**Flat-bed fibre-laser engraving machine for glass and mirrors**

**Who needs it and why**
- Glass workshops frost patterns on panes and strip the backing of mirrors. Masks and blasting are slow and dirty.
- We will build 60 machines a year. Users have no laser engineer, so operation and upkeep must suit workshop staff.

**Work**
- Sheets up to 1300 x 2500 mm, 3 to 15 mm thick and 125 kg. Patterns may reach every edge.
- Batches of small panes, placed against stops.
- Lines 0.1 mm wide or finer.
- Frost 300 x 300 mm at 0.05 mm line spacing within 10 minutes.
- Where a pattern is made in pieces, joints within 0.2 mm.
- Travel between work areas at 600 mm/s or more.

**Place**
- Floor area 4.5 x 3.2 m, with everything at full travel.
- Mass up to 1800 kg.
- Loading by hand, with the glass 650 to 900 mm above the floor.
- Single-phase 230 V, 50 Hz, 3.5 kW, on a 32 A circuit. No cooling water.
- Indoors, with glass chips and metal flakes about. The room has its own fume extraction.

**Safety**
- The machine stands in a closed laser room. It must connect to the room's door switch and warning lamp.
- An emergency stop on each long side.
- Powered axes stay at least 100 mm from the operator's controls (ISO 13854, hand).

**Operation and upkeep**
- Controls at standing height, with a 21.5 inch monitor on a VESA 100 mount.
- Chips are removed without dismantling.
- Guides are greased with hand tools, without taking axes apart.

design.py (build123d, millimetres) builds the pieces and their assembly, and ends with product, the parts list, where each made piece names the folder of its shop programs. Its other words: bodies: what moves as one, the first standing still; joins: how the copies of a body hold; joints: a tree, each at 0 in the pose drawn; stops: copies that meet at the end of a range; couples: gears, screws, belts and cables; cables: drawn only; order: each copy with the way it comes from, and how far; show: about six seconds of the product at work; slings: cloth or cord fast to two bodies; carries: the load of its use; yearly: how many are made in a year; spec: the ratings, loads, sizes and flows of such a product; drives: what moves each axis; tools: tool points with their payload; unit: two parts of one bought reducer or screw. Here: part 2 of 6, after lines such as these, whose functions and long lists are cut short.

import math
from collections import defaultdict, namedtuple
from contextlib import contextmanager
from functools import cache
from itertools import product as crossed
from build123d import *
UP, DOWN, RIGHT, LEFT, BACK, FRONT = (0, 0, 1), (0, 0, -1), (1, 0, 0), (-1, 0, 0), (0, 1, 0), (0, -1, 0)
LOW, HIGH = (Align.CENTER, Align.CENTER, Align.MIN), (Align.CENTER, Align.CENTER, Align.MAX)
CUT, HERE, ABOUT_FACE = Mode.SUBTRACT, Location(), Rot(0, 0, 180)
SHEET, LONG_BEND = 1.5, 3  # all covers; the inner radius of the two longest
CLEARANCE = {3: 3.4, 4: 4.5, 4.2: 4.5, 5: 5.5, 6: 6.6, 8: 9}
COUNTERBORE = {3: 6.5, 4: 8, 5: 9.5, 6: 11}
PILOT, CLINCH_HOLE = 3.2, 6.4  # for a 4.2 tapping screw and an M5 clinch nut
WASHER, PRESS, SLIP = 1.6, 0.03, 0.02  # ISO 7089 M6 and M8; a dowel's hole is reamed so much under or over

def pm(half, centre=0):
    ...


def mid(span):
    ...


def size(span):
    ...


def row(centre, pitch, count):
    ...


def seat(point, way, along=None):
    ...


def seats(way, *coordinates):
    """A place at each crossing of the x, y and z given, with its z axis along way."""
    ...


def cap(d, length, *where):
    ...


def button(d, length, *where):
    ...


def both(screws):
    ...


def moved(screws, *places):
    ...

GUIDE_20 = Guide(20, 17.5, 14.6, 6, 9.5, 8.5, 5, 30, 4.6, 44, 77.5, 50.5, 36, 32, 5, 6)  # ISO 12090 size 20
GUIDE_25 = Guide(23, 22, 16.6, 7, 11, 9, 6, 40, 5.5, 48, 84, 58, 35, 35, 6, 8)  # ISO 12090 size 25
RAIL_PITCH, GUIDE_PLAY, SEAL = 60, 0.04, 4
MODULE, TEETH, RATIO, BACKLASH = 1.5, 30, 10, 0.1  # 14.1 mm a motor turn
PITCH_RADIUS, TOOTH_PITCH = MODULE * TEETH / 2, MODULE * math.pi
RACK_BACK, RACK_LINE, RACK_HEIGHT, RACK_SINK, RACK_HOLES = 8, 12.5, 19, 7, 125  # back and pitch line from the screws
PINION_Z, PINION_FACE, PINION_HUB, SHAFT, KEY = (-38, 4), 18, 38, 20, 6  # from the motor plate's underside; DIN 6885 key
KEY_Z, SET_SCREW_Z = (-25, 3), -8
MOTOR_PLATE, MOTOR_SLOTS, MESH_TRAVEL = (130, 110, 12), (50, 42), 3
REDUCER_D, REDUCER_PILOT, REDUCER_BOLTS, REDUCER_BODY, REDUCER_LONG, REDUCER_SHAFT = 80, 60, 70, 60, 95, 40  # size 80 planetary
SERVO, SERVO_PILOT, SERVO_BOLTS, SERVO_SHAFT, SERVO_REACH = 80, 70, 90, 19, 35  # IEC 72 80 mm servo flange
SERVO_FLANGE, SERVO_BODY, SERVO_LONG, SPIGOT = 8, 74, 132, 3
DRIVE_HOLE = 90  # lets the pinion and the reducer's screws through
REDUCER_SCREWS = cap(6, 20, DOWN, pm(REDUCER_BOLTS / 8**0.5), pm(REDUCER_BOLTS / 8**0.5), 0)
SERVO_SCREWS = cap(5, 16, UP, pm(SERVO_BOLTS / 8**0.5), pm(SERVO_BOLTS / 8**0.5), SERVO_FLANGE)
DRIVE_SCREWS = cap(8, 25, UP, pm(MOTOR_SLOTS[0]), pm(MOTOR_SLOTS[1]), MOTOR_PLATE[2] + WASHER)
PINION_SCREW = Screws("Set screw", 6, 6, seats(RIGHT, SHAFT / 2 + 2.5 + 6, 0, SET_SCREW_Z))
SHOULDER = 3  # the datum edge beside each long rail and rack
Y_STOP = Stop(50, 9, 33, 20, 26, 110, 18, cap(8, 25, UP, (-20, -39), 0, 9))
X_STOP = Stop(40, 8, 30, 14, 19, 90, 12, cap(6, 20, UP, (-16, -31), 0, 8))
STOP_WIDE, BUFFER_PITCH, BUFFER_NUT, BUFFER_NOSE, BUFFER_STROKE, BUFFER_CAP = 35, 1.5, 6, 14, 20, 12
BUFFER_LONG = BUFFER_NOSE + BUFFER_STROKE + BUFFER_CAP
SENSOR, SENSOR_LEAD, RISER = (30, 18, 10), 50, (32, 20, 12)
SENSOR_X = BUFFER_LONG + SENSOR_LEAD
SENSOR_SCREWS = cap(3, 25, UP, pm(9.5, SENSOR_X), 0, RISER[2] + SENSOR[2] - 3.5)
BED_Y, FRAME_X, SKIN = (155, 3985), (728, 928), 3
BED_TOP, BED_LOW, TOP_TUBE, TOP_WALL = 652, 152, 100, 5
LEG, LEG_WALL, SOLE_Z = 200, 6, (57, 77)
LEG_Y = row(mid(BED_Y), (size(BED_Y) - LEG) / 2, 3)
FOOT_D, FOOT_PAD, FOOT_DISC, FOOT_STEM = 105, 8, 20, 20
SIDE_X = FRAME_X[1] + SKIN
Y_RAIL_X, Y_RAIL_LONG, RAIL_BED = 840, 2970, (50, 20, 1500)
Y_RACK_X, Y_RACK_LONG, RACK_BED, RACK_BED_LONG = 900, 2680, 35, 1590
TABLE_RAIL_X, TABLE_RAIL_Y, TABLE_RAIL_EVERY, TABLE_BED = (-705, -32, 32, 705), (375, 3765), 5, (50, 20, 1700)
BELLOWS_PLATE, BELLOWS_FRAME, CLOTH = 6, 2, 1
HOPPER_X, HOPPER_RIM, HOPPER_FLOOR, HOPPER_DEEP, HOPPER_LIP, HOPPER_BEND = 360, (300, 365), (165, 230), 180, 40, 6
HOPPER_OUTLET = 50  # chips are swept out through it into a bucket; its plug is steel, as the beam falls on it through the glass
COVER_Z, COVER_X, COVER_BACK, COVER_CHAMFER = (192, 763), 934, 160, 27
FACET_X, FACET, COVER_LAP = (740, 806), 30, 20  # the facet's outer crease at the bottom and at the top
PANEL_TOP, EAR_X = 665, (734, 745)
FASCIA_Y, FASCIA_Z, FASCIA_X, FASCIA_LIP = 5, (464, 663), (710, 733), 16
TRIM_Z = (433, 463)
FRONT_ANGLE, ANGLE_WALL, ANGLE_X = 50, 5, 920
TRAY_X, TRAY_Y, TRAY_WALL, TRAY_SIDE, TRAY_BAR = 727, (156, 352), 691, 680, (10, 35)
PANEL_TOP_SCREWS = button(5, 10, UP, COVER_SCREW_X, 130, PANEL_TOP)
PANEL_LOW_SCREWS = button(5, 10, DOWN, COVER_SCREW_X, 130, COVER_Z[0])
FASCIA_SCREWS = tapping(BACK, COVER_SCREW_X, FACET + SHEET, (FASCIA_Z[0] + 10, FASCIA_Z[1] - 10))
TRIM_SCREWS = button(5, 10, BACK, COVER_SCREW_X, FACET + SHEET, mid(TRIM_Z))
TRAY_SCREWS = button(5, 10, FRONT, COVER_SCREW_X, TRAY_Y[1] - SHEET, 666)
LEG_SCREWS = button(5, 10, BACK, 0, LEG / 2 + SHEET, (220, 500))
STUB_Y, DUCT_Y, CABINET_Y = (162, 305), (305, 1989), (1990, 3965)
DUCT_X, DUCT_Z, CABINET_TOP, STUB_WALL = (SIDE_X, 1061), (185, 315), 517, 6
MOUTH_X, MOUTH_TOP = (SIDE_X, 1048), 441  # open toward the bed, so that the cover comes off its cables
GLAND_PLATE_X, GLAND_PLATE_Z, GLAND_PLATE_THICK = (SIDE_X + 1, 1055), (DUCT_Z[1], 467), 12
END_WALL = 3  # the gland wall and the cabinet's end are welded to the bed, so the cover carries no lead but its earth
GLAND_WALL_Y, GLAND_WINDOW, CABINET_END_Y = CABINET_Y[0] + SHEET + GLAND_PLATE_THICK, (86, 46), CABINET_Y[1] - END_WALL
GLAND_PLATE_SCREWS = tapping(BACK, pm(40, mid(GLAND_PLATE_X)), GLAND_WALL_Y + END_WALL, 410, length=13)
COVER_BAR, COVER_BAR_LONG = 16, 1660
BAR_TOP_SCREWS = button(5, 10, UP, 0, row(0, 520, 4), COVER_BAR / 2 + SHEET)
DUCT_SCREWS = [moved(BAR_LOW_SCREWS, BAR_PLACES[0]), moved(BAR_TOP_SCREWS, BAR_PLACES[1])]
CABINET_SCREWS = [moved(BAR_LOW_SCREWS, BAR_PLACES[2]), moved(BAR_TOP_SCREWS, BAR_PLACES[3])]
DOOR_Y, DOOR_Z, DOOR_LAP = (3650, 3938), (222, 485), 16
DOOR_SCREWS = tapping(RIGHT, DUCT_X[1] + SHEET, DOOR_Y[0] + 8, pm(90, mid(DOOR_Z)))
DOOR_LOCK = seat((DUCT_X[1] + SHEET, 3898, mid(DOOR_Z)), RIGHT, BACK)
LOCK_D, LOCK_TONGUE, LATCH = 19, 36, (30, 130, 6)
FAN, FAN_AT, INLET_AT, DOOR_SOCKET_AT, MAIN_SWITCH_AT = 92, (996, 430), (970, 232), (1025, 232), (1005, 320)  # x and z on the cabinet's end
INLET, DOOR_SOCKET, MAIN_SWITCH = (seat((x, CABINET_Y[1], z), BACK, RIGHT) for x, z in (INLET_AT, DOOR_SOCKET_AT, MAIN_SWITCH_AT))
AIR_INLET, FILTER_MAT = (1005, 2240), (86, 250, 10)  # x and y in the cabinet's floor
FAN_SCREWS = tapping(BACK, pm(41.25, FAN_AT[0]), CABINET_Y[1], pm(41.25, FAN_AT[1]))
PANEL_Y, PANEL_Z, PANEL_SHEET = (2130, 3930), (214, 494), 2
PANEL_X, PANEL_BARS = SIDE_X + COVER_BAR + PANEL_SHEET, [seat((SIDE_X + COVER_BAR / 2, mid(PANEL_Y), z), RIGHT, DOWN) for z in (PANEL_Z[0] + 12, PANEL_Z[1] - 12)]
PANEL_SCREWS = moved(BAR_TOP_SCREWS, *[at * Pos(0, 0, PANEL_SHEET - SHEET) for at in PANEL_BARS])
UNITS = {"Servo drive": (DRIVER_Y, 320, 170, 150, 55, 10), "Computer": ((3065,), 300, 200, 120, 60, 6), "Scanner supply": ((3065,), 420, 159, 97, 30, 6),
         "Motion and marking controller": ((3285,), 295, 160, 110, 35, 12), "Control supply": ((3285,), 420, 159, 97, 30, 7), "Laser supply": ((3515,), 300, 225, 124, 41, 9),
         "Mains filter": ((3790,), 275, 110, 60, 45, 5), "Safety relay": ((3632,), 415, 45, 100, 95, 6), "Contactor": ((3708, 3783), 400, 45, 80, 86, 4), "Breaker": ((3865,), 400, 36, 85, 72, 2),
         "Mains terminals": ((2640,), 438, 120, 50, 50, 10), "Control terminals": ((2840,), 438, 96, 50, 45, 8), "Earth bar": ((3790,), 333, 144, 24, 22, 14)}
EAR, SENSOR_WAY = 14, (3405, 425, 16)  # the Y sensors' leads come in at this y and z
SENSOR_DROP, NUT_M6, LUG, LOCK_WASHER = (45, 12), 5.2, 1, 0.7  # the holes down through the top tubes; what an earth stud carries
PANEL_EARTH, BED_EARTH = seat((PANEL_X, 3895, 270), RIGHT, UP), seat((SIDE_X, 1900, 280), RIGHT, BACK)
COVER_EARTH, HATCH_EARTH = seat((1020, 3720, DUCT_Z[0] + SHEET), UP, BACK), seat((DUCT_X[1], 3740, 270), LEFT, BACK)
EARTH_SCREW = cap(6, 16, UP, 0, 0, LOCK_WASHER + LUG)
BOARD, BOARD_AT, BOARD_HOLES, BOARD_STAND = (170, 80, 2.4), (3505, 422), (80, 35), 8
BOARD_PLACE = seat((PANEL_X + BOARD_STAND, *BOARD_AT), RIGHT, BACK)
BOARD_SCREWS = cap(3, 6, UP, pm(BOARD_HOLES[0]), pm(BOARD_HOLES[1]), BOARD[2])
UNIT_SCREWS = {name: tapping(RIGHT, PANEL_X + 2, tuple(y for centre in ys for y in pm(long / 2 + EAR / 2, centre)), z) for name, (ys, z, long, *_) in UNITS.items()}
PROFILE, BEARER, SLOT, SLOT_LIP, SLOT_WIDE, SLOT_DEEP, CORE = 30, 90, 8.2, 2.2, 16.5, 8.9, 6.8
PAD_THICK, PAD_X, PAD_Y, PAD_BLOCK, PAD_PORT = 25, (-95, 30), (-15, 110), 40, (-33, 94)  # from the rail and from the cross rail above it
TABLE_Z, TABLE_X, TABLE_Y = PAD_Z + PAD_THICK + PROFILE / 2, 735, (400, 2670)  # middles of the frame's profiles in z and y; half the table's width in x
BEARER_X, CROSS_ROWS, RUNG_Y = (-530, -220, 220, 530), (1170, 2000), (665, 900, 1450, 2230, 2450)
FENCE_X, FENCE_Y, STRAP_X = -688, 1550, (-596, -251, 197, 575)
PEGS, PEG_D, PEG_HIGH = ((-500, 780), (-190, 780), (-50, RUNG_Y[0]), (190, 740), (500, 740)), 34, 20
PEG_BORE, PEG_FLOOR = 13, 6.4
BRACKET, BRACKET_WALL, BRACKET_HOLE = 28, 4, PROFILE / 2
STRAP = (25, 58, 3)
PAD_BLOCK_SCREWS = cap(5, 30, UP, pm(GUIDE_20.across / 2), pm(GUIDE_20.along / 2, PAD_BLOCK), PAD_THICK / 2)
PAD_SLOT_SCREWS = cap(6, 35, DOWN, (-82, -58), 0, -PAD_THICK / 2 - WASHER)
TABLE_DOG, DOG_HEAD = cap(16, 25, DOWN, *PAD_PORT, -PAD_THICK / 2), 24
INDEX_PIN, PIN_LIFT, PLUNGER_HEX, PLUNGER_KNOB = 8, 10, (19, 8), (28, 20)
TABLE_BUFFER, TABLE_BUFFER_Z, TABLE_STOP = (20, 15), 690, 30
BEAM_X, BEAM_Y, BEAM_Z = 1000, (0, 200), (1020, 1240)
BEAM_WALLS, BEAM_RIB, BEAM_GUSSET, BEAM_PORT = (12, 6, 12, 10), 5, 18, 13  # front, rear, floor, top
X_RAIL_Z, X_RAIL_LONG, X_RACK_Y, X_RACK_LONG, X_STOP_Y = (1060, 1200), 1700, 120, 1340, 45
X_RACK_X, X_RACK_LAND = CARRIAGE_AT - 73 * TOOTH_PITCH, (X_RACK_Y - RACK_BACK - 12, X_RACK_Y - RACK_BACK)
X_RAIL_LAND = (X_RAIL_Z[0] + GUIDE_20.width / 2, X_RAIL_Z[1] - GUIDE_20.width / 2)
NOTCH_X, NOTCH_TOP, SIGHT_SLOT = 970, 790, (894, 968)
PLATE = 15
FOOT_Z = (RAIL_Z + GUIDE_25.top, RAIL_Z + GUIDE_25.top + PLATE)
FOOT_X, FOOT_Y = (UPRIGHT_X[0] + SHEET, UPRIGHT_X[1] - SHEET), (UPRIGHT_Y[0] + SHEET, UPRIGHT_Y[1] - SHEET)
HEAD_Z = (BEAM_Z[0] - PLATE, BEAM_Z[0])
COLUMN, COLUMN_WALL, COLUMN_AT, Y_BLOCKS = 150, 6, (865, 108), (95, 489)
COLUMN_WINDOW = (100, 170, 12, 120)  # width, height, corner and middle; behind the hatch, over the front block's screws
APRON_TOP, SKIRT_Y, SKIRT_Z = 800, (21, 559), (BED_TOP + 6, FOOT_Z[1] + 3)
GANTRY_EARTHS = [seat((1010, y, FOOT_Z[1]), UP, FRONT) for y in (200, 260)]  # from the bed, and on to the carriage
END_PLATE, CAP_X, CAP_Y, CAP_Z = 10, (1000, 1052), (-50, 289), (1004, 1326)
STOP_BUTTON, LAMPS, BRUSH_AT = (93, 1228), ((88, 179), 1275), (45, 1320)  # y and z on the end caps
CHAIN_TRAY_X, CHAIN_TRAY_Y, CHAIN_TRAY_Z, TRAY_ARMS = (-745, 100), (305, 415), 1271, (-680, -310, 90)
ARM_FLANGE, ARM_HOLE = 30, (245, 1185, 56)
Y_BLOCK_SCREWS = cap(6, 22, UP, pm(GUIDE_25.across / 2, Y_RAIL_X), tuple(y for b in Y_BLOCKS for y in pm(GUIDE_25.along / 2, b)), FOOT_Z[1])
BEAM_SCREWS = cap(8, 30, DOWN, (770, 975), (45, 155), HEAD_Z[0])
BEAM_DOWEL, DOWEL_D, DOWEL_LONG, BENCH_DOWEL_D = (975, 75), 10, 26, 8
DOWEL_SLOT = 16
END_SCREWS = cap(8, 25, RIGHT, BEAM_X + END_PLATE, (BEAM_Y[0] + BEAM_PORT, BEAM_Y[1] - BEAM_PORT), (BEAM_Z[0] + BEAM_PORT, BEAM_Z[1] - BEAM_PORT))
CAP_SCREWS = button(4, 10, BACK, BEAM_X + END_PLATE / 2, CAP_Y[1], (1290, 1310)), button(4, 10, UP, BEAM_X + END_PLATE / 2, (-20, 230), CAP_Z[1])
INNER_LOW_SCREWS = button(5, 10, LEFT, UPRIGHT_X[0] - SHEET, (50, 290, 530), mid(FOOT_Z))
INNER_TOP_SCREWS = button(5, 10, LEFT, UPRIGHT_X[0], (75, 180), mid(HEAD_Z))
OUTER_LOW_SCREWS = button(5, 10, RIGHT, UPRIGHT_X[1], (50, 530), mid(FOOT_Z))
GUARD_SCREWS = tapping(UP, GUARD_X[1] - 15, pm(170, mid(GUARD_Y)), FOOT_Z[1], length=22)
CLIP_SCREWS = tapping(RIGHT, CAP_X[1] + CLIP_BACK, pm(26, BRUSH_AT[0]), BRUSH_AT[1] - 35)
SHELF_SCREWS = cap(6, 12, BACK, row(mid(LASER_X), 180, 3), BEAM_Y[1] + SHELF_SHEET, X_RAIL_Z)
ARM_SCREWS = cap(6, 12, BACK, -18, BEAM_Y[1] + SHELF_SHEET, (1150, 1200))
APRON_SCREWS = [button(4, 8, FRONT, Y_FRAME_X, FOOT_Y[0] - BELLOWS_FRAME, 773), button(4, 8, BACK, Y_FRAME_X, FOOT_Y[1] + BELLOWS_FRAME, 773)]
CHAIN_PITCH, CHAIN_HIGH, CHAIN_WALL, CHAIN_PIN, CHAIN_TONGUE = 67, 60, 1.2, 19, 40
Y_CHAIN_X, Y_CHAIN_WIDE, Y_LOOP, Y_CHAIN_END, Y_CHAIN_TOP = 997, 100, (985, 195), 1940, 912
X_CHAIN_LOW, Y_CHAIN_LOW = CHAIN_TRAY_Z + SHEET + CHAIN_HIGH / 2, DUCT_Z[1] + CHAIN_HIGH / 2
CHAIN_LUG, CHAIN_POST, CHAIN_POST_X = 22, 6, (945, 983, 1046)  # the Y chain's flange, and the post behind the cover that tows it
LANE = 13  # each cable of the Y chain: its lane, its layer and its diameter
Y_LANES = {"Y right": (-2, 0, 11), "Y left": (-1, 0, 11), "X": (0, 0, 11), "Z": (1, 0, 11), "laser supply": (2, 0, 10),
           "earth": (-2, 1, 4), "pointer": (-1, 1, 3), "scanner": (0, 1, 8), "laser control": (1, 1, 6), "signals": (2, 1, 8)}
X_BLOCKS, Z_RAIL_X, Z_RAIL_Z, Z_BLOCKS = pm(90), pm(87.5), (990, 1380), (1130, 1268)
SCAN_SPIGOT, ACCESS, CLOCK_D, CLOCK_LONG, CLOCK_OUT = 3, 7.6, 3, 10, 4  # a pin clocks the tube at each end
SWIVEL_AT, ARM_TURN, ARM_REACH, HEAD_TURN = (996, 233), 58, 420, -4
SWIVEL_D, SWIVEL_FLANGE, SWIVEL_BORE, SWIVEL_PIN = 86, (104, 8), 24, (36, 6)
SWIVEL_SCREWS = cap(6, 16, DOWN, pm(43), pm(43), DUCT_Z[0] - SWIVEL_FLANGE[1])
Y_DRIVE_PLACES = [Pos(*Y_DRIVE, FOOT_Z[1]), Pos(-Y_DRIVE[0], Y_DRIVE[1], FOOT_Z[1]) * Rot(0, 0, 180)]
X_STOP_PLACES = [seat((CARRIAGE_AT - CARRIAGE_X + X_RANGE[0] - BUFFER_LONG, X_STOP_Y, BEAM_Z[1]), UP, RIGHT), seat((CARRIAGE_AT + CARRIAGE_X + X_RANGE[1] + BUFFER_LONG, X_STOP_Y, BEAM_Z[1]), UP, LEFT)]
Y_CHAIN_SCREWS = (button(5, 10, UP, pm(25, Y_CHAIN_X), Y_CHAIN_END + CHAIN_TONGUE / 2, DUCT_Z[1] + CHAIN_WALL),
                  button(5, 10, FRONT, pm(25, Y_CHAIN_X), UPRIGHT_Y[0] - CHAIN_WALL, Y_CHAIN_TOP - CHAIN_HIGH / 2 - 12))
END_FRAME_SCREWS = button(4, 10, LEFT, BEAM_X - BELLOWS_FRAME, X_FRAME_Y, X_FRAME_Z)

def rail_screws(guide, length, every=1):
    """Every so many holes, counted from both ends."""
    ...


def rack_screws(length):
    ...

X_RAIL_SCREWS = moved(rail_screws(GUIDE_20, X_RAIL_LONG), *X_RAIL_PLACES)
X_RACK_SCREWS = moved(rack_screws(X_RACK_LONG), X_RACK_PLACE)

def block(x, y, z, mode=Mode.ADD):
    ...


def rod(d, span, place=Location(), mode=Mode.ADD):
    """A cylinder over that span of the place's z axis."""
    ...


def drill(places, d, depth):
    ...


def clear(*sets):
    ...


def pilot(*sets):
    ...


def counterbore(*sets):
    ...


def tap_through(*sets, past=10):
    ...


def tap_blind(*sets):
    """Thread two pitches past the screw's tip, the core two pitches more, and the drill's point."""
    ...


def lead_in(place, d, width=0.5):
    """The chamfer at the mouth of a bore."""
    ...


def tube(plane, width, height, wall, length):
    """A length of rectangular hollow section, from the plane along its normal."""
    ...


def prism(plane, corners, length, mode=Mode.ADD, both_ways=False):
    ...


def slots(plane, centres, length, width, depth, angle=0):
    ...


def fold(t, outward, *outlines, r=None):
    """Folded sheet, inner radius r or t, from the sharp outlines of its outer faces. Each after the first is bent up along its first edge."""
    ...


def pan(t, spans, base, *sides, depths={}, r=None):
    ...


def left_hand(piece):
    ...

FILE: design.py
def grommet(hole):
    with BuildPart() as part:
        rod(hole + 4, (0, 1.5))
        rod(hole + 0.5, (-6, 0))
        chamfer(part.edges().sort_by(Axis.Z)[0], 0.6)
        rod(hole - 4, (-6, 1.5), mode=CUT)
    return part.part


def make_tube_grommet():
    return grommet(SENSOR_DROP[1])


def make_panel_grommet():
    return grommet(SENSOR_WAY[2])


def make_swivel_grommet():
    return grommet(SWIVEL_BORE)


def make_earth_stud():
    return screw("Cap screw", 6, 16)


def make_flush_stud():
    with BuildPart() as part:
        rod(6, (0, 16))
        chamfer(part.edges().sort_by(Axis.Z)[-1], 0.6)
    return part.part


def make_clinch_nut():
    with BuildPart() as part:
        rod(8.7, (0, 2))
        rod(CLINCH_HOLE, (-0.9, 0))
        rod(5, (-0.9, 2), mode=CUT)
    return part.part


def make_earth_nut():
    return nut(6, 10, NUT_M6)


def make_earth_washer():
    with BuildPart() as part:
        rod(11, (0, LOCK_WASHER))
        rod(6.4, (0, LOCK_WASHER), mode=CUT)
    return part.part


def make_earth_lug():
    with BuildPart() as part:
        rod(12, (0, LUG))
        block((0, 24), pm(3), (0, LUG))
        block((14, 24), pm(3), (0, 6))
        rod(6.4, (0, LUG), mode=CUT)
    return part.part


def make_cover_bar():
    with BuildPart() as part:
        Box(COVER_BAR, COVER_BAR_LONG, COVER_BAR)
        tap_through(BAR_TOP_SCREWS)
    return part.part


def make_stub():
    with BuildPart() as part:
        tube(Plane.XZ.offset(-STUB_Y[1]).shift_origin((mid(DUCT_X), STUB_Y[1], mid(DUCT_Z))), size(DUCT_X), size(DUCT_Z), STUB_WALL, size(STUB_Y) - STUB_WALL)
        tap_through(moved(SWIVEL_SCREWS, Pos(*SWIVEL_AT)))
        drill(seats(DOWN, *SWIVEL_AT, DUCT_Z[0]), SWIVEL_BORE, 2 * STUB_WALL)
    return part.part


def make_stub_cap():
    with BuildPart() as part:
        with BuildSketch(Plane.XZ):
            RectangleRounded(size(DUCT_X), size(DUCT_Z), 2 * STUB_WALL)
        extrude(amount=STUB_WALL)
    return part.part


def make_foot():
    with BuildPart() as part:
        rod(FOOT_D, (FOOT_PAD, FOOT_DISC))
        fillet(part.edges().sort_by(Axis.Z)[-1], 3)
        with Locations((0, 0, FOOT_DISC)):
            Cone(34, 22, 16, align=LOW)
        rod(FOOT_STEM, (FOOT_DISC, SOLE_Z[1] + 40))
        drill(seats(UP, pm(42), 0, FOOT_DISC), 11, FOOT_DISC)
    return part.part


def make_foot_pad():
    with BuildPart() as part:
        rod(FOOT_D - 2, (0, FOOT_PAD))
    return part.part


def make_hopper():
    """Catches the chips under the glass; it hangs on two cross members."""
    (x, y), (u, v), z = HOPPER_RIM, HOPPER_FLOOR, -HOPPER_DEEP
    with BuildPart() as part:
        fold(SHEET, DOWN, [(-u, -v, z), (u, -v, z), (u, v, z), (-u, v, z)],
             *[[(s * u, -v, z), (s * u, v, z), (s * x, y, 0), (s * x, -y, 0)] for s in (-1, 1)],
             *[[(-u, s * v, z), (u, s * v, z), (x, s * y, 0), (-x, s * y, 0)] for s in (-1, 1)],
             *[[(10 - x, s * y, 0), (x - 10, s * y, 0), (x - 10, s * (y + HOPPER_LIP), 0), (10 - x, s * (y + HOPPER_LIP), 0)] for s in (-1, 1)], r=HOPPER_BEND)
        drill(seats(DOWN, 0, 0, z), HOPPER_OUTLET, SHEET)
    return part.part


def make_hopper_plug():
    """It lies in the outlet, and is lifted out by its knob."""
    with BuildPart() as part:
        rod(HOPPER_OUTLET + 10, (0, 1.5))
        rod(HOPPER_OUTLET - 1, (-6, 0))
        chamfer(part.edges().sort_by(Axis.Z)[0], 1)
        rod(HOPPER_OUTLET - 5, (-6, 0), mode=CUT)
        rod(12, (0, 20))
    return part.part


# ================================================================ Covers of the bed
def make_right_corner_cover():
    low, top, front = COVER_Z[0], COVER_Z[1] - SHEET, COVER_X - COVER_CHAMFER
    upright = lambda x, y: [(x, y, low), (x, y, top)]
    slanted = lambda inward, y: [(FACET_X[0] - inward, y, low), (FACET_X[1] - inward, y, top)]
    creases = [upright(COVER_X, COVER_BACK), upright(COVER_X, COVER_CHAMFER), upright(front, 0), slanted(0, 0), slanted(FACET + SHEET, FACET + SHEET), slanted(FACET + COVER_LAP, FACET + SHEET)]
    with BuildPart() as part:
        fold(SHEET, FRONT, *[creases[a] + creases[b][::-1] for a, b in ((2, 3), (2, 1), (1, 0), (3, 4), (4, 5))])
    return part.part


def make_left_corner_cover():
    return left_hand(make_right_corner_cover())


def make_right_corner_lid():
    z, x, y = COVER_Z[1], EAR_X[1], FACET + SHEET
    outline = [(x, FACET), (FACET_X[1] - FACET, FACET), (FACET_X[1], 0), (COVER_X - COVER_CHAMFER, 0), (COVER_X, COVER_CHAMFER), (COVER_X, COVER_BACK), (x, COVER_BACK)]
    with BuildPart() as part:
        fold(SHEET, UP, [(*p, z) for p in outline], [(x, y, z), (x, COVER_BACK, z), (EAR_X[0], COVER_BACK, PANEL_TOP + 1), (EAR_X[0], y, PANEL_TOP + 1)])
    return part.part


def make_left_corner_lid():
    return left_hand(make_right_corner_lid())


def make_front_panel():
    low, top, edge = COVER_Z[0], COVER_Z[1] - SHEET, [x - FACET - 3 for x in FACET_X]
    half = [(edge[0], low), (edge[1], top), (EAR_X[1], top), (EAR_X[0], PANEL_TOP)]
    flange = lambda x, z, back: [(-x, FACET, z), (x, FACET, z), (x, back, z), (-x, back, z)]
    with BuildPart() as part:
        fold(SHEET, FRONT, [(x, FACET, z) for x, z in half] + [(-x, FACET, z) for x, z in half[::-1]],
             flange(EAR_X[0] - 3, PANEL_TOP, TRAY_Y[0]), flange(edge[0] - COVER_LAP - 5, low, BED_Y[0] - ANGLE_WALL))
        clear(PANEL_TOP_SCREWS, PANEL_LOW_SCREWS, FASCIA_SCREWS, TRIM_SCREWS)
    return part.part


def make_fascia():
    corners = [(-FASCIA_X[0], FASCIA_Z[0]), (FASCIA_X[0], FASCIA_Z[0]), (FASCIA_X[1], FASCIA_Z[1]), (-FASCIA_X[1], FASCIA_Z[1])]
    inset = lambda z, s: (s * (FASCIA_X[0] + size(FASCIA_X) * (z - FASCIA_Z[0]) / size(FASCIA_Z)), z)
    edges = [*[((1 - x, z), (x - 1, z)) for x, z in zip(FASCIA_X, FASCIA_Z)], *[(inset(FASCIA_Z[0] + 9, s), inset(FASCIA_Z[1] - 9, s)) for s in (-1, 1)]]  # the ends stop short, for the punch
    sides = [[(a, FASCIA_Y, b), (c, FASCIA_Y, d), (c, FACET, d), (a, FACET, b)] for (a, b), (c, d) in edges]
    lips = [[(50 - x, FACET, z), (x - 50, FACET, z), (x - 50, FACET, z + way * FASCIA_LIP), (50 - x, FACET, z + way * FASCIA_LIP)] for x, z, way in zip(FASCIA_X, FASCIA_Z, (1, -1))]
    with BuildPart() as part:
        fold(SHEET, FRONT, [(x, FASCIA_Y, z) for x, z in corners], *sides, *lips)
        pilot(FASCIA_SCREWS)
    return part.part


def make_trim_bar():
    slope = size(FASCIA_X) / size(FASCIA_Z)
    low, top = (FASCIA_X[0] - slope * (FASCIA_Z[0] - z) for z in TRIM_Z)
    with BuildPart() as part:
        prism(Plane.XZ.offset(-FACET), [(-low, TRIM_Z[0]), (low, TRIM_Z[0]), (top, TRIM_Z[1]), (-top, TRIM_Z[1])], FACET - FASCIA_Y)
        tap_blind(TRIM_SCREWS)
    return part.part


def make_end_tray():
    with BuildPart() as part:
        pan(SHEET, (pm(TRAY_X), TRAY_Y, (BED_TOP, TRAY_WALL)), DOWN, BACK, LEFT, RIGHT, depths=dict.fromkeys((LEFT, RIGHT), TRAY_SIDE - BED_TOP))
        clear(TRAY_SCREWS)
    return part.part


def make_rear_panel():
    with BuildPart() as part:
        block(pm(FRAME_X[1]), (BED_Y[1], BED_Y[1] + SHEET), (BED_LOW, BED_TOP))
        clear(both(moved(LEG_SCREWS, Pos(mid(FRAME_X), LEG_Y[2]))))
    return part.part


def make_duct():
    with BuildPart() as part:
        pan(SHEET, (DUCT_X, DUCT_Y, DUCT_Z), RIGHT, UP, DOWN, r=LONG_BEND)
        clear(*DUCT_SCREWS)
        drill(Y_CHAIN_SCREWS[0].seats, CLINCH_HOLE, CHAIN_WALL + SHEET)
    return part.part


def make_cabinet():
    with BuildPart() as part:
        pan(SHEET, (DUCT_X, CABINET_Y, (DUCT_Z[0], CABINET_TOP)), RIGHT, UP, DOWN, FRONT, r=LONG_BEND)
        block(MOUTH_X, pm(2, CABINET_Y[0]), (DUCT_Z[0] + 22, MOUTH_TOP), CUT)
        block(pm(2, DUCT_X[1]), pm(size(DOOR_Y) / 2 - DOOR_LAP, mid(DOOR_Y)), pm(size(DOOR_Z) / 2 - DOOR_LAP, mid(DOOR_Z)), CUT)
        slots(Plane.XY.offset(DUCT_Z[0]), [(AIR_INLET[0], y) for y in row(AIR_INLET[1], 20, 12)], 70, 7, 2)
        drill([COVER_EARTH], CLEARANCE[6], SHEET)
        clear(*CABINET_SCREWS)
        pilot(DOOR_SCREWS)
    return part.part


def make_cabinet_end():
    gap = SHEET + 0.5
    with BuildPart() as part:
        block((SIDE_X, DUCT_X[1] - gap), (CABINET_END_Y, CABINET_Y[1]), (DUCT_Z[0] + gap, CABINET_TOP - gap))
        fillet(part.edges().filter_by(Axis.Y).group_by(Axis.X)[-1], LONG_BEND)
        slots(Plane.XZ.offset(-CABINET_Y[1]), [(FAN_AT[0], z) for z in row(FAN_AT[1], 11, 7)], 66, 7, END_WALL)
        for place, d in ((INLET, 20.4), (DOOR_SOCKET, 16.2), (MAIN_SWITCH, 22.3)):
            drill([place], d, END_WALL)
        clear(FAN_SCREWS)
    return part.part


def make_gland_wall():
    with BuildPart() as part:
        block((SIDE_X, GLAND_PLATE_X[1]), (GLAND_WALL_Y, GLAND_WALL_Y + END_WALL), GLAND_PLATE_Z)
        with BuildSketch(Plane.XZ.offset(-GLAND_WALL_Y)):
            with Locations((Y_CHAIN_X, Y_CHAIN_LOW + LANE / 2)):
                RectangleRounded(*GLAND_WINDOW, 6)
        extrude(amount=-END_WALL, mode=CUT)
        clear(GLAND_PLATE_SCREWS)
    return part.part


def make_filter_mat():
    with BuildPart() as part:
        Box(*FILTER_MAT, align=LOW)
    return part.part


def make_cable_gland_plate():
    y = CABINET_Y[0] + SHEET
    with BuildPart() as part:
        block(GLAND_PLATE_X, (y, y + GLAND_PLATE_THICK), GLAND_PLATE_Z)
        for lane, layer, d in Y_LANES.values():
            drill(seats(FRONT, Y_CHAIN_X + LANE * lane, y, Y_CHAIN_LOW + LANE * layer), d, GLAND_PLATE_THICK)
        drill([s * Pos(0, 0, -END_WALL) for s in GLAND_PLATE_SCREWS.seats], PILOT, GLAND_PLATE_THICK)
    return part.part


def hatch(x, y, z, lock, screws, stud=None):
    with BuildPart() as part:
        block((x, x + SHEET), y, z)
        fillet(part.edges().filter_by(Axis.X), 3)
        drill([lock], LOCK_D + 0.3, SHEET)
        if stud:
            drill([stud], 6, SHEET)
        clear(screws)
    return part.part


def make_cabinet_hatch():
    return hatch(DUCT_X[1], DOOR_Y, DOOR_Z, DOOR_LOCK, DOOR_SCREWS, HATCH_EARTH)


def make_lock():
    with BuildPart() as part:
        rod(26, (0, 5))
        chamfer(part.edges().sort_by(Axis.Z)[-1], 2)
        rod(LOCK_D, (-10, 0))
        block(pm(1), pm(5), (2, 5), CUT)
    return part.part


def make_flush_latch():
    """A black plate with its handle folded in."""
    wide, high, thick = LATCH
    with BuildPart() as part:
        with BuildSketch():
            RectangleRounded(wide, high, 4)
        extrude(amount=thick)
        with BuildSketch(Plane.XY.offset(thick)):
            RectangleRounded(wide - 8, high - 16, 3)
            RectangleRounded(wide - 10, high - 18, 2, mode=CUT)
        extrude(amount=-3, mode=CUT)
        rod(LOCK_D, (-10, 0))
    return part.part


def make_lock_tongue():
    with BuildPart() as part:
        rod(27, (-7, -SHEET))
        block((0, LOCK_TONGUE), pm(8), (-6, -2 * SHEET))
        rod(LOCK_D, (-7, 0), mode=CUT)
    return part.part


# ================================================================ Electrics
def make_mounting_panel():
    with BuildPart() as part:
        block((PANEL_X - PANEL_SHEET, PANEL_X), PANEL_Y, PANEL_Z)
        clear(PANEL_SCREWS)
        pilot(*UNIT_SCREWS.values())
        drill(seats(RIGHT, PANEL_X, *SENSOR_WAY[:2]), SENSOR_WAY[2], PANEL_SHEET)
        drill([PANEL_EARTH], CLEARANCE[6], PANEL_SHEET)
        drill([BOARD_PLACE * s for s in BOARD_SCREWS.seats], 4.2, BOARD[2] + BOARD_STAND + 2 * PANEL_SHEET)
    return part.part


def poles(name):
    _, _, long, _, _, count = UNITS[name]
    return row(0, min(12, long / count), count)


def panel_unit(name, fins=0):
    """A cased unit standing on z = 0, with an ear at each end and a row of terminals along its upper edge."""
    _, _, long, high, deep, _ = UNITS[name]
    with BuildPart() as part:
        block(pm(long / 2), pm(high / 2), (0, deep))
        block(pm(long / 2 + EAR), pm(10), (0, 2))
        drill(seats(UP, pm(long / 2 + EAR / 2), 0, 2), CLEARANCE[4], 2)
        block(pm(long / 2), (high / 2 - 16, high / 2), (deep - 10, deep), CUT)
        drill(seats(UP, poles(name), high / 2 - 8, deep - 10), 5, 3)
        if fins:
            slots(Plane.XY.offset(deep), [(x, -10) for x in row(0, (long - 30) / fins, fins)], high - 50, 4, 5, 90)
    return part.part


def make_servo_drive():
    return panel_unit("Servo drive", 12)


def make_computer():
    return panel_unit("Computer", 14)


def make_scanner_supply():
    return panel_unit("Scanner supply", 8)


def make_control_supply():
    return panel_unit("Control supply", 8)


def make_laser_supply():
    return panel_unit("Laser supply", 10)


def make_motion_and_marking_controller():
    return panel_unit("Motion and marking controller")


def make_mains_filter():
    return panel_unit("Mains filter")


def make_safety_relay():
    return panel_unit("Safety relay")


def make_contactor():
    return panel_unit("Contactor")


def make_breaker():
    return panel_unit("Breaker")


def make_mains_terminals():
    return panel_unit("Mains terminals")


def make_control_terminals():
    return panel_unit("Control terminals")


def make_earth_bar():
    return panel_unit("Earth bar")


def make_main_switch():
    with BuildPart() as part:
        with BuildSketch():
            RectangleRounded(64, 64, 4)
        extrude(amount=8)
        rod(22, (-13, 0))
    return part.part


def make_main_switch_knob():
    with BuildPart() as part:
        rod(50, (8, 16))
        block(pm(25), pm(6), (16, 34))
        drill(seats(BACK, 15, 6, 26), 8, 12)  # for a padlock
    return part.part


def make_main_switch_contacts():
    with BuildPart() as part:
        rod(29, (-14, -END_WALL))
        block(pm(24), pm(24), (-56, -14))
        rod(22, (-14, 0), mode=CUT)
    return part.part


def make_door_socket():
    with BuildPart() as part:
        rod(19, (0, 3))
        rod(16, (-14, 10))
        rod(12, (2, 10), mode=CUT)
        block(pm(1), (4.5, 7), (2, 10))
    return part.part


def make_door_socket_nut():
    return nut(16, 19, 3)


def make_interface_board():
    with BuildPart() as part:
        Box(*BOARD, align=LOW)
        drill(BOARD_SCREWS.seats, 3.2, BOARD[2])
    return part.part


def make_standoff():
    with BuildPart() as part:
        rod(4.2, (0, BOARD_STAND + PANEL_SHEET))
        rod(3, (0, BOARD_STAND + PANEL_SHEET), mode=CUT)
    return part.part


def make_fan():
    with BuildPart() as part:
        with BuildSketch():
            RectangleRounded(FAN, FAN, 5)
            Circle(FAN / 2 - 2, mode=CUT)
            Circle(17)
            with PolarLocations(0, 4, 45):
                Rectangle(FAN - 3, 4)
            with GridLocations(82.5, 82.5, 2, 2):
                Circle(PILOT / 2, mode=CUT)
        extrude(amount=25)
    return part.part


def gland(thread, bore, high):
    with BuildPart() as part:
        with BuildSketch():
            RegularPolygon(thread / 2 + 3, 6, major_radius=False)
        extrude(amount=5)
        rod(thread + 3, (5, high))
        rod(thread, (-9, 0))
        rod(bore, (-9, high), mode=CUT)
    return part.part


def nut(thread, flats, high):
    with BuildPart() as part:
        with BuildSketch():
            RegularPolygon(flats / 2, 6, major_radius=False)
            Circle(thread / 2, mode=CUT)
        extrude(amount=high)
    return part.part


def make_mains_gland():
    return gland(20, 11, 18)


def make_mains_gland_nut():
    return nut(20, 26, 5)


def make_frame_nut():
    return nut(4, 7, 3.2)


def make_chain_nut():
    return nut(5, 8, 4.7)


def make_washer_m6():
    return ring(6.4, 12, WASHER)


def make_washer_m8():
    return ring(8.4, 16, WASHER)


def make_foot_nut():
    return nut(FOOT_STEM, 30, 18)


# ================================================================ Guides, racks and drive units
def rail_section(guide, length, play=0, mode=Mode.ADD):
    w, n, h = guide.width / 2 + play, guide.waist / 2 + play, guide.height
    half = [(w, -play), (w, h * 0.45 + play), (n, h * 0.58 + play), (n, h * 0.68 - play), (w, h * 0.8 - play), (w, h + play)]
    prism(Plane.YZ, half + [(-y, z) for y, z in half[::-1]], length / 2, mode, both_ways=True)


def rail(guide, length, every=1):
    """The holes that take no screw are closed by the rail's flush caps."""
    used = rail_screws(guide, length, every).seats
    capped = [s * Pos(0, 0, guide.sink) for s in rail_screws(guide, length).seats if s not in used]
    with BuildPart() as part:
        rail_section(guide, length)
        with Locations(*[s * Pos(0, 0, guide.sink) for s in used]):
            CounterBoreHole(guide.hole / 2, guide.head / 2, guide.sink, guide.height)
        if capped:
            drill(capped, guide.head, 0.2)
    return part.part


def block_screws(guide):
    return cap(guide.thread, guide.deep, UP, pm(guide.along / 2), pm(guide.across / 2), guide.top)


def guide_block(guide):
    with BuildPart() as part:
        block(pm(guide.steel / 2), pm(guide.block_width / 2), (guide.gap, guide.top))
        chamfer(part.edges().filter_by(Axis.X).group_by(Axis.Z)[-1], 0.6)
        block(pm(guide.length / 2 - SEAL), pm(guide.block_width / 2 - 0.7), (guide.gap, guide.top - 1.2))
        rail_section(guide, guide.length, GUIDE_PLAY, CUT)
        tap_through(block_screws(guide), past=0)
    return part.part


def block_seal(guide):
    """The wipers at a block's ends and the lips between them."""
    with BuildPart() as part:
        block(pm(guide.length / 2), pm(guide.block_width / 2 - 0.7), (guide.gap - 1, guide.top - 1.2))
        block(pm(guide.length / 2 - SEAL), pm(guide.block_width), (guide.gap, guide.top), CUT)
        rail_section(guide, guide.length, GUIDE_PLAY, CUT)
        rod(6, (0, 7), seat((-guide.length / 2, 0, guide.top - 5.5), LEFT))  # grease nipple
    return part.part


def make_y_rail():
    return rail(GUIDE_25, Y_RAIL_LONG)


def make_x_rail():
    return rail(GUIDE_20, X_RAIL_LONG)


def make_z_rail():
    return rail(GUIDE_20, size(Z_RAIL_Z))


def make_table_rail():
    return rail(GUIDE_20, size(TABLE_RAIL_Y), TABLE_RAIL_EVERY)


def make_guide_block_25():
    return guide_block(GUIDE_25)


def make_guide_block_20():
    return guide_block(GUIDE_20)


def make_wiper_25():
    return block_seal(GUIDE_25)


def make_wiper_20():
    return block_seal(GUIDE_20)


def rack(length):
    """Along x with its teeth toward +y, a gap in the middle."""
    slope, count = math.tan(math.radians(20)), int(length / 2 / TOOTH_PITCH) - 1
    tip, root = RACK_LINE + MODULE, RACK_LINE - 1.25 * MODULE
    wide, narrow = TOOTH_PITCH / 4 + MODULE * slope, TOOTH_PITCH / 4 - 1.25 * MODULE * slope
    gaps = [(k * TOOTH_PITCH + x, y) for k in range(count, -count - 1, -1) for x, y in ((wide, tip), (narrow, root), (-narrow, root), (-wide, tip))]
    with BuildPart() as part:
        prism(Plane.XY, [(-length / 2, -RACK_BACK), (length / 2, -RACK_BACK), (length / 2, tip), *gaps, (-length / 2, tip)], RACK_HEIGHT)
        with Locations(*[s * Pos(0, 0, RACK_SINK) for s in rack_screws(length).seats]):
            CounterBoreHole(CLEARANCE[6] / 2, COUNTERBORE[6] / 2, RACK_SINK, RACK_HEIGHT)
    return part.part


def make_y_rack():
    return rack(Y_RACK_LONG)


def make_x_rack():
    return rack(X_RACK_LONG)


def make_pinion():
    base, tip, root = PITCH_RADIUS * math.cos(math.radians(20)), PITCH_RADIUS + MODULE, PITCH_RADIUS - 1.25 * MODULE
    involute = lambda r: math.tan(math.acos(base / r)) - math.acos(base / r)
    half = lambda r: (TOOTH_PITCH / 2 - BACKLASH) / (2 * PITCH_RADIUS) + involute(PITCH_RADIUS) - involute(max(r, base))
    at = lambda r, a: (r * math.cos(a), r * math.sin(a))
    step, flank = 2 * math.pi / TEETH, (base, PITCH_RADIUS, tip)
    with BuildPart() as part:
        with BuildSketch(Plane.XY.offset(PINION_Z[0])):
            with BuildLine():
                for a in (k * step for k in range(TEETH)):
                    Line(at(root, a - half(root)), at(base, a - half(base)))
                    ThreePointArc(*[at(r, a - half(r)) for r in flank])
                    ThreePointArc(at(tip, a - half(tip)), at(tip, a), at(tip, a + half(tip)))
                    ThreePointArc(*[at(r, a + half(r)) for r in flank[::-1]])
                    Line(at(base, a + half(base)), at(root, a + half(root)))
                    ThreePointArc(at(root, a + half(root)), at(root, a + step / 2), at(root, a + step - half(root)))
            make_face()
        extrude(amount=PINION_FACE)
        rod(PINION_HUB, PINION_Z)
        rod(SHAFT, PINION_Z, mode=CUT)
        lead_in(Pos(0, 0, PINION_Z[1]), SHAFT)
        block((0, SHAFT / 2 + 2.8), pm(KEY / 2), PINION_Z, CUT)
        drill(seats(RIGHT, PINION_HUB / 2, 0, SET_SCREW_Z), PINION_SCREW.d, 7)
    return part.part


def key_shape(mode=Mode.ADD):
    with BuildSketch(Plane.YZ.offset(SHAFT / 2 - 3.5)) as outline:
        with Locations((0, mid(KEY_Z))):
            SlotOverall(size(KEY_Z), KEY, rotation=90)
    extrude(outline.sketch, amount=KEY, mode=mode)


def make_key():
    with BuildPart() as part:
        key_shape()
    return part.part


def make_motor_plate():
    long, wide, thick = MOTOR_PLATE
    with BuildPart() as part:
        with BuildSketch():
            RectangleRounded(long, wide, 6)
            Circle(REDUCER_PILOT / 2, mode=CUT)
            with GridLocations(2 * MOTOR_SLOTS[0], 2 * MOTOR_SLOTS[1], 2, 2):
                SlotOverall(CLEARANCE[8] + 2 * MESH_TRAVEL, CLEARANCE[8], mode=CUT)
        extrude(amount=thick)
        lead_in(Pos(0, 0, thick), REDUCER_PILOT)
        clear(REDUCER_SCREWS)
    return part.part


def make_reducer():
    """Its output face is z = 0."""
    with BuildPart() as part:
        rod(REDUCER_PILOT - 0.02, (-SPIGOT, 0))
        rod(REDUCER_D, (0, REDUCER_BODY))
        with BuildSketch(Plane.XY.offset(REDUCER_BODY)):
            RectangleRounded(SERVO, SERVO, 5)
        extrude(amount=REDUCER_LONG - REDUCER_BODY)
        for d, span in ((SHAFT + 0.08, (-SPIGOT, 14)), (50.08, (14, 40)), (16.08, (40, 50)), (38.08, (50, 88)), (24, (88, REDUCER_LONG)), (SERVO_PILOT, (REDUCER_LONG - 4, REDUCER_LONG))):
            rod(d, span, mode=CUT)
        tap_through(moved(REDUCER_SCREWS, Pos(0, 0, -MOTOR_PLATE[2])), moved(SERVO_SCREWS, Pos(0, 0, REDUCER_LONG)), past=2)
    return part.part


def make_reducer_output():
    with BuildPart() as part:
        rod(SHAFT, (-REDUCER_SHAFT, 15))
        chamfer(part.edges().sort_by(Axis.Z)[0], 0.8)
        rod(50, (14.05, 39.95))
        with BuildSketch(Plane.YZ.offset(SHAFT / 2 - 3.5)):
            with Locations((0, mid(KEY_Z) - MOTOR_PLATE[2])):
                SlotOverall(size(KEY_Z), KEY, rotation=90)
        extrude(amount=KEY, mode=CUT)
    return part.part


def make_reducer_input():
    with BuildPart() as part:
        rod(16, (40.05, 51))
        rod(38, (50.05, 87.95))
        rod(SERVO_SHAFT, (REDUCER_LONG - SERVO_REACH - 1, 88), mode=CUT)
        block((0, 20), pm(0.75), (70, 88), CUT)
    return part.part

def make_servo_frame():
    """Its flange face is z = 0."""
    with BuildPart() as part:
        with BuildSketch():
            RectangleRounded(SERVO, SERVO, 5)
        extrude(amount=SERVO_BODY)
        rod(SERVO_PILOT - 0.02, (-SPIGOT, 0))
        with BuildSketch(Plane.XY.offset(SERVO_FLANGE)):
            with GridLocations(SERVO, SERVO, 2, 2):
                RectangleRounded(28, 28, 6)
        extrude(amount=SERVO_BODY, mode=CUT)
        rod(SERVO_SHAFT + 0.08, (-SPIGOT, 12), mode=CUT)
        rod(40.08, (12, SERVO_BODY - 6), mode=CUT)
        clear(SERVO_SCREWS)
    return part.part


def make_servo_cap():
    with BuildPart() as part:
        with BuildSketch(Plane.XY.offset(SERVO_BODY)):
            RectangleRounded(SERVO, SERVO, 5)
            with GridLocations(SERVO, SERVO, 2, 2):
                RectangleRounded(28, 28, 6, mode=CUT)
        extrude(amount=SERVO_LONG - SERVO_BODY)
        chamfer(part.edges().group_by(Axis.Z)[-1], 3)
        rod(18, (0, 10), seat((0, SERVO / 2, SERVO_BODY + 24), BACK))  # socket of the hybrid cable
    return part.part


def make_servo_rotor():
    with BuildPart() as part:
        rod(SERVO_SHAFT, (-SERVO_REACH, 13))
        chamfer(part.edges().sort_by(Axis.Z)[0], 0.8)
        rod(40, (12.05, SERVO_BODY - 6.05))
    return part.part


def stop_angle(stop):
    with BuildPart() as part:
        block((-stop.angle, 0), pm(STOP_WIDE / 2), (0, stop.wall))
        block((-stop.wall, 0), pm(STOP_WIDE / 2), (0, stop.angle))
        clear(stop.screws)
        drill(seats(RIGHT, 0, 0, stop.height), stop.thread, stop.wall)
    return part.part


def hydraulic_buffer(stop):
    """Its plunger is drawn out, in one with the body."""
    with BuildPart() as part:
        rod(stop.thread, (BUFFER_NOSE - stop.body, BUFFER_NOSE))
        rod(0.3 * stop.thread, (BUFFER_NOSE, BUFFER_LONG))
        rod(stop.cap, (BUFFER_LONG - BUFFER_CAP, BUFFER_LONG))
        ends = part.edges().filter_by(GeomType.CIRCLE).sort_by(Axis.Z)
        chamfer([ends[0], ends[-1]], 1)
    return part.part


def make_travel_stop():
    return stop_angle(Y_STOP)


def make_carriage_stop():
    return stop_angle(X_STOP)


def make_buffer():
    return hydraulic_buffer(Y_STOP)


def make_carriage_buffer():
    return hydraulic_buffer(X_STOP)


def make_buffer_nut():
    return nut(Y_STOP.thread, Y_STOP.flats, BUFFER_NUT)


def make_carriage_buffer_nut():
    return nut(X_STOP.thread, X_STOP.flats, BUFFER_NUT)


def make_sensor_riser():
    with BuildPart() as part:
        block(pm(RISER[0] / 2, SENSOR_X), pm(RISER[1] / 2), (0, RISER[2]))
        clear(SENSOR_SCREWS)
    return part.part


def make_limit_sensor():
    with BuildPart() as part:
        block(pm(SENSOR[0] / 2, SENSOR_X), pm(SENSOR[1] / 2), (RISER[2], RISER[2] + SENSOR[2]))
        counterbore(SENSOR_SCREWS)
    return part.part


# ================================================================ Table
def profile(width, length):
    """Along z about the origin, width along x; a slot every 30 on each face."""
    half, cells = PROFILE / 2, row(0, PROFILE, width // PROFILE)
    side = [(SLOT / 2, 0), (SLOT / 2, -SLOT_LIP), (SLOT_WIDE / 2, -SLOT_LIP), (SLOT_WIDE / 2, -4.5), (SLOT_WIDE / 2 - SLOT_DEEP + 4.5, -SLOT_DEEP)]
    mouths = [Location((x, s * half), 90 - s * 90) for x in cells for s in (1, -1)] + [Location((s * width / 2, 0), -s * 90) for s in (1, -1)]
    with BuildPart() as part:
        with BuildSketch(Plane.XY.offset(-length / 2)):
            RectangleRounded(width, PROFILE, 2)
            with Locations(*mouths):
                Polygon(*side[::-1], *[(-x, y) for x, y in side], align=None, mode=CUT)
            with Locations(*[(x, 0) for x in cells]):
                Circle(CORE / 2, mode=CUT)
            for x in cells[1:]:
                with Locations((x - half, 0)):
                    RectangleRounded(8, PROFILE - 6, 2, mode=CUT)
        extrude(amount=length)
    return part.part


PROFILES = {"Bearer": size(TABLE_Y) - PROFILE, "End rail": TABLE_X - 1, "Rung": 2 * BEARER_X[2] - BEARER, "Spacer rail": BEARER_X[3] - BEARER_X[2] - BEARER,
            "Stub rail": TABLE_X - BEARER_X[3] - BEARER / 2, "Side fence": size(TABLE_Y) + PROFILE - 4, "Cross fence": TABLE_X - 4 - FENCE_X - PROFILE / 2}


def make_bearer():
    return profile(BEARER, PROFILES["Bearer"])


def make_end_rail():
    return profile(PROFILE, PROFILES["End rail"])


def make_rung():
    return profile(PROFILE, PROFILES["Rung"])


def make_spacer_rail():
    return profile(PROFILE, PROFILES["Spacer rail"])


def make_stub_rail():
    return profile(PROFILE, PROFILES["Stub rail"])


def make_side_fence():
    return profile(PROFILE, PROFILES["Side fence"])


def make_cross_fence():
    return profile(PROFILE, PROFILES["Cross fence"])


def make_profile_cap():
    with BuildPart() as part:
        with BuildSketch():
            RectangleRounded(PROFILE, PROFILE, 2)
        extrude(amount=4)
        rod(CORE + 0.08, (-8, 0))
    return part.part


BRACKET_SCREWS = button(6, 12, BACK, BRACKET_HOLE, BRACKET_WALL, 0), button(6, 12, RIGHT, BRACKET_WALL, BRACKET_HOLE, 0)
STRAP_SCREWS = button(6, 10, UP, 0, pm(PROFILE / 2), STRAP[2])
PEG_SCREW = cap(6, 16, UP, 0, 0, PEG_FLOOR + WASHER)  # tightened to 1 N m only


def make_corner_bracket():
    with BuildPart() as part:
        prism(Plane.XY, [(0, 0), (BRACKET, 0), (BRACKET, BRACKET_WALL), (BRACKET_WALL, BRACKET), (0, BRACKET)], BRACKET / 2, both_ways=True)
        block((BRACKET_WALL, BRACKET), (BRACKET_WALL, BRACKET), pm(BRACKET / 2 - 3), CUT)
        clear(*BRACKET_SCREWS)
    return part.part


def make_slot_nut():
    """z = 0 is the profile's face; it slides along x."""
    half = [(SLOT / 2 - 0.2, -1), (SLOT / 2 - 0.2, -SLOT_LIP), (6.5, -SLOT_LIP), (6.5, -5.2), (4, -7.7)]
    with BuildPart() as part:
        prism(Plane.YZ, half + [(-y, z) for y, z in half[::-1]], 8, both_ways=True)
        rod(6, (-8, 0), mode=CUT)
    return part.part


def make_strap():
    with BuildPart() as part:
        with BuildSketch():
            RectangleRounded(STRAP[0], STRAP[1], 5)
        extrude(amount=STRAP[2])
        clear(STRAP_SCREWS)
    return part.part


def make_peg():
    with BuildPart() as part:
        rod(PEG_D, (0, PEG_HIGH))
        chamfer(part.edges().sort_by(Axis.Z)[-1], 1)
        clear(PEG_SCREW)
        drill(seats(UP, 0, 0, PEG_HIGH), PEG_BORE, PEG_HIGH - PEG_FLOOR)
    return part.part


def make_table_pad():
    with BuildPart() as part:
        block(PAD_X, PAD_Y, pm(PAD_THICK / 2))
        clear(PAD_BLOCK_SCREWS, PAD_SLOT_SCREWS)
        tap_through(TABLE_DOG)
    return part.part


def make_table_buffer():
    with BuildPart() as part:
        rod(TABLE_BUFFER[0], (0, TABLE_BUFFER[1]))
        fillet(part.edges().sort_by(Axis.Z)[-1], 2)
        rod(6, (-15, 0))
    return part.part


def make_index_plunger():
    """z = 0 is the pad's top."""
    with BuildPart() as part:
        with BuildSketch():
            RegularPolygon(PLUNGER_HEX[0] / 2, 6, major_radius=False)
        extrude(amount=PLUNGER_HEX[1])
        rod(TABLE_DOG.d, (-PAD_THICK, 0))
        rod(INDEX_PIN + SLIP, (-PAD_THICK, PLUNGER_HEX[1]), mode=CUT)
    return part.part


def make_index_pin():
    """Its spring holds it down; pulled by the knob and turned, it stays up."""
    with BuildPart() as part:
        rod(INDEX_PIN - SLIP, (-PAD_THICK - PIN_LIFT, PLUNGER_HEX[1]))
        chamfer(part.edges().sort_by(Axis.Z)[0], 1)
        rod(PLUNGER_KNOB[0] - 12, (PLUNGER_HEX[1], PLUNGER_HEX[1] + PLUNGER_KNOB[1]))
        rod(PLUNGER_KNOB[0], (PLUNGER_HEX[1] + PLUNGER_KNOB[1] / 2, PLUNGER_HEX[1] + PLUNGER_KNOB[1]))
        fillet(part.edges().sort_by(Axis.Z)[-1], 4)
    return part.part


# ================================================================ Gantry
def make_foot_plate():
    with BuildPart() as part:
        block(FOOT_X, FOOT_Y, FOOT_Z)
        drill([Y_DRIVE_PLACES[0]], DRIVE_HOLE, PLATE)
        clear(Y_BLOCK_SCREWS, GUARD_SCREWS)
        tap_through(moved(DRIVE_SCREWS, Y_DRIVE_PLACES[0]), moved(EARTH_SCREW, *GANTRY_EARTHS))
        tap_blind(INNER_LOW_SCREWS, OUTER_LOW_SCREWS)
    return part.part


def make_left_foot_plate():
    return left_hand(make_foot_plate())


def make_column():
    with BuildPart() as part:
        tube(Plane.XY, COLUMN, COLUMN, COLUMN_WALL, HEAD_Z[0] - FOOT_Z[1])
        with BuildSketch(Plane.YZ.offset(COLUMN / 2)):
            with Locations((0, COLUMN_WINDOW[3])):
                RectangleRounded(*COLUMN_WINDOW[:3])
        extrude(amount=-COLUMN_WALL, mode=CUT)
    return part.part


def make_chain_post():
    """Welded from behind, so that the cover lies flat on its front."""
    (x0, x1, x2), low, knee, top = CHAIN_POST_X, FOOT_Z[1], APRON_TOP + 3, Y_CHAIN_TOP - CHAIN_HIGH / 2
    with BuildPart() as part:
        prism(Plane.XZ.offset(-FOOT_Y[0] - CHAIN_POST), [(x1, low), (x2, low), (x2, top), (x0, top), (x0, knee + x1 - x0), (x1, knee)], CHAIN_POST)
        tap_through(Y_CHAIN_SCREWS[1])
    return part.part


def make_head_plate():
    with BuildPart() as part:
        block((FOOT_X[0], BEAM_X - 5), (FOOT_Y[0], BEAM_Y[1]), HEAD_Z)
        with BuildSketch(Plane.XY.offset(HEAD_Z[0])):
            with Locations(COLUMN_AT):
                RectangleRounded(COLUMN - 30, COLUMN - 30, 10)  # lets a driver down to the block's screws
        extrude(amount=PLATE, mode=CUT)
        clear(BEAM_SCREWS)
        drill(seats(DOWN, *BEAM_DOWEL, HEAD_Z[0]), DOWEL_D - PRESS, PLATE)
        tap_blind(INNER_TOP_SCREWS)
    return part.part


def make_left_head_plate():
    return left_hand(make_head_plate())


def make_apron():
    with BuildPart() as part:
        block((FOOT_X[0] + 2.5, NOTCH_X + 10), (FOOT_Y[0], FOOT_Y[0] + BELLOWS_PLATE), (FOOT_Z[1], APRON_TOP))
        tap_through(APRON_SCREWS[0])
    return part.part


def beam_voids():
    front, rear, floor, top = BEAM_WALLS
    for (y, a), (z, b) in crossed(((BEAM_Y[0] + front, 1), (BEAM_Y[1] - rear, -1)), ((BEAM_Z[0] + floor, 1), (BEAM_Z[1] - top, -1))):
        rib_y, rib_z = mid(BEAM_Y) - a * BEAM_RIB / 2, mid(BEAM_Z) - b * BEAM_RIB / 2
        yield [(y + a * BEAM_GUSSET, z), (rib_y, z), (rib_y, rib_z), (y, rib_z), (y, z + b * BEAM_GUSSET)]


def beam_profile():
    with BuildPart() as part:
        block(pm(BEAM_X), BEAM_Y, BEAM_Z)
        block(pm(BEAM_X), (BEAM_Y[0] - SHOULDER, BEAM_Y[0]), X_RAIL_LAND)
        block(pm(BEAM_X), X_RACK_LAND, (BEAM_Z[1], BEAM_Z[1] + SHOULDER))
        for void in beam_voids():
            prism(Plane.YZ, void, BEAM_X, CUT, both_ways=True)
    return part.part


def make_beam():
    """Its underside and the seats of rails and rack are milled."""
    with BuildPart() as part:
        add(beam_profile())
        tap_through(X_RAIL_SCREWS, X_RACK_SCREWS, both(BEAM_SCREWS), moved(X_STOP.screws, *X_STOP_PLACES), moved(SENSOR_SCREWS, *X_STOP_PLACES), SHELF_SCREWS,
                    moved(ARM_SCREWS, *[Pos(x, 0) for x in TRAY_ARMS]), past=5)
        tap_blind(both(END_SCREWS))
        drill(seats(DOWN, *BEAM_DOWEL, BEAM_Z[0]), DOWEL_D + SLIP, PLATE)
        slots(Plane.XY.offset(BEAM_Z[0]), [(-BEAM_DOWEL[0], BEAM_DOWEL[1])], DOWEL_SLOT, DOWEL_D + SLIP, PLATE)
    return part.part


def dowel(d, length):
    with BuildPart() as part:
        rod(d, (0, length))
        chamfer(part.edges().filter_by(GeomType.CIRCLE), d / 10)
    return part.part


def make_beam_dowel():
    return dowel(DOWEL_D, DOWEL_LONG)


def make_bench_dowel():
    return dowel(BENCH_DOWEL_D, 20)


def make_clocking_pin():
    return dowel(CLOCK_D, CLOCK_LONG)


def make_beam_end_plate():
    with BuildPart() as part:
        block((BEAM_X, BEAM_X + END_PLATE), (CAP_Y[0] + SHEET, CAP_Y[1] - SHEET), (CAP_Z[0] + SHEET, CAP_Z[1] - SHEET))
        drill(seats(RIGHT, BEAM_X + END_PLATE, *ARM_HOLE[:2]), ARM_HOLE[2], END_PLATE)
        clear(END_SCREWS)
        tap_through(END_FRAME_SCREWS)
        tap_blind(*CAP_SCREWS)
    return part.part


def end_cap():
    pan(SHEET, (CAP_X, CAP_Y, CAP_Z), RIGHT, UP, DOWN, FRONT, BACK)
    clear(*CAP_SCREWS)


def make_right_end_cap():
    with BuildPart() as part:
        end_cap()
        pilot(CLIP_SCREWS)
    return part.part


def make_left_end_cap():
    with BuildPart() as part:
        end_cap()
        drill(seats(RIGHT, CAP_X[1], *STOP_BUTTON), 22.3, SHEET)  # IEC 60947-5-1 D22
        drill(seats(RIGHT, CAP_X[1], *LAMPS), 16.2, SHEET)
    return left_hand(part.part)
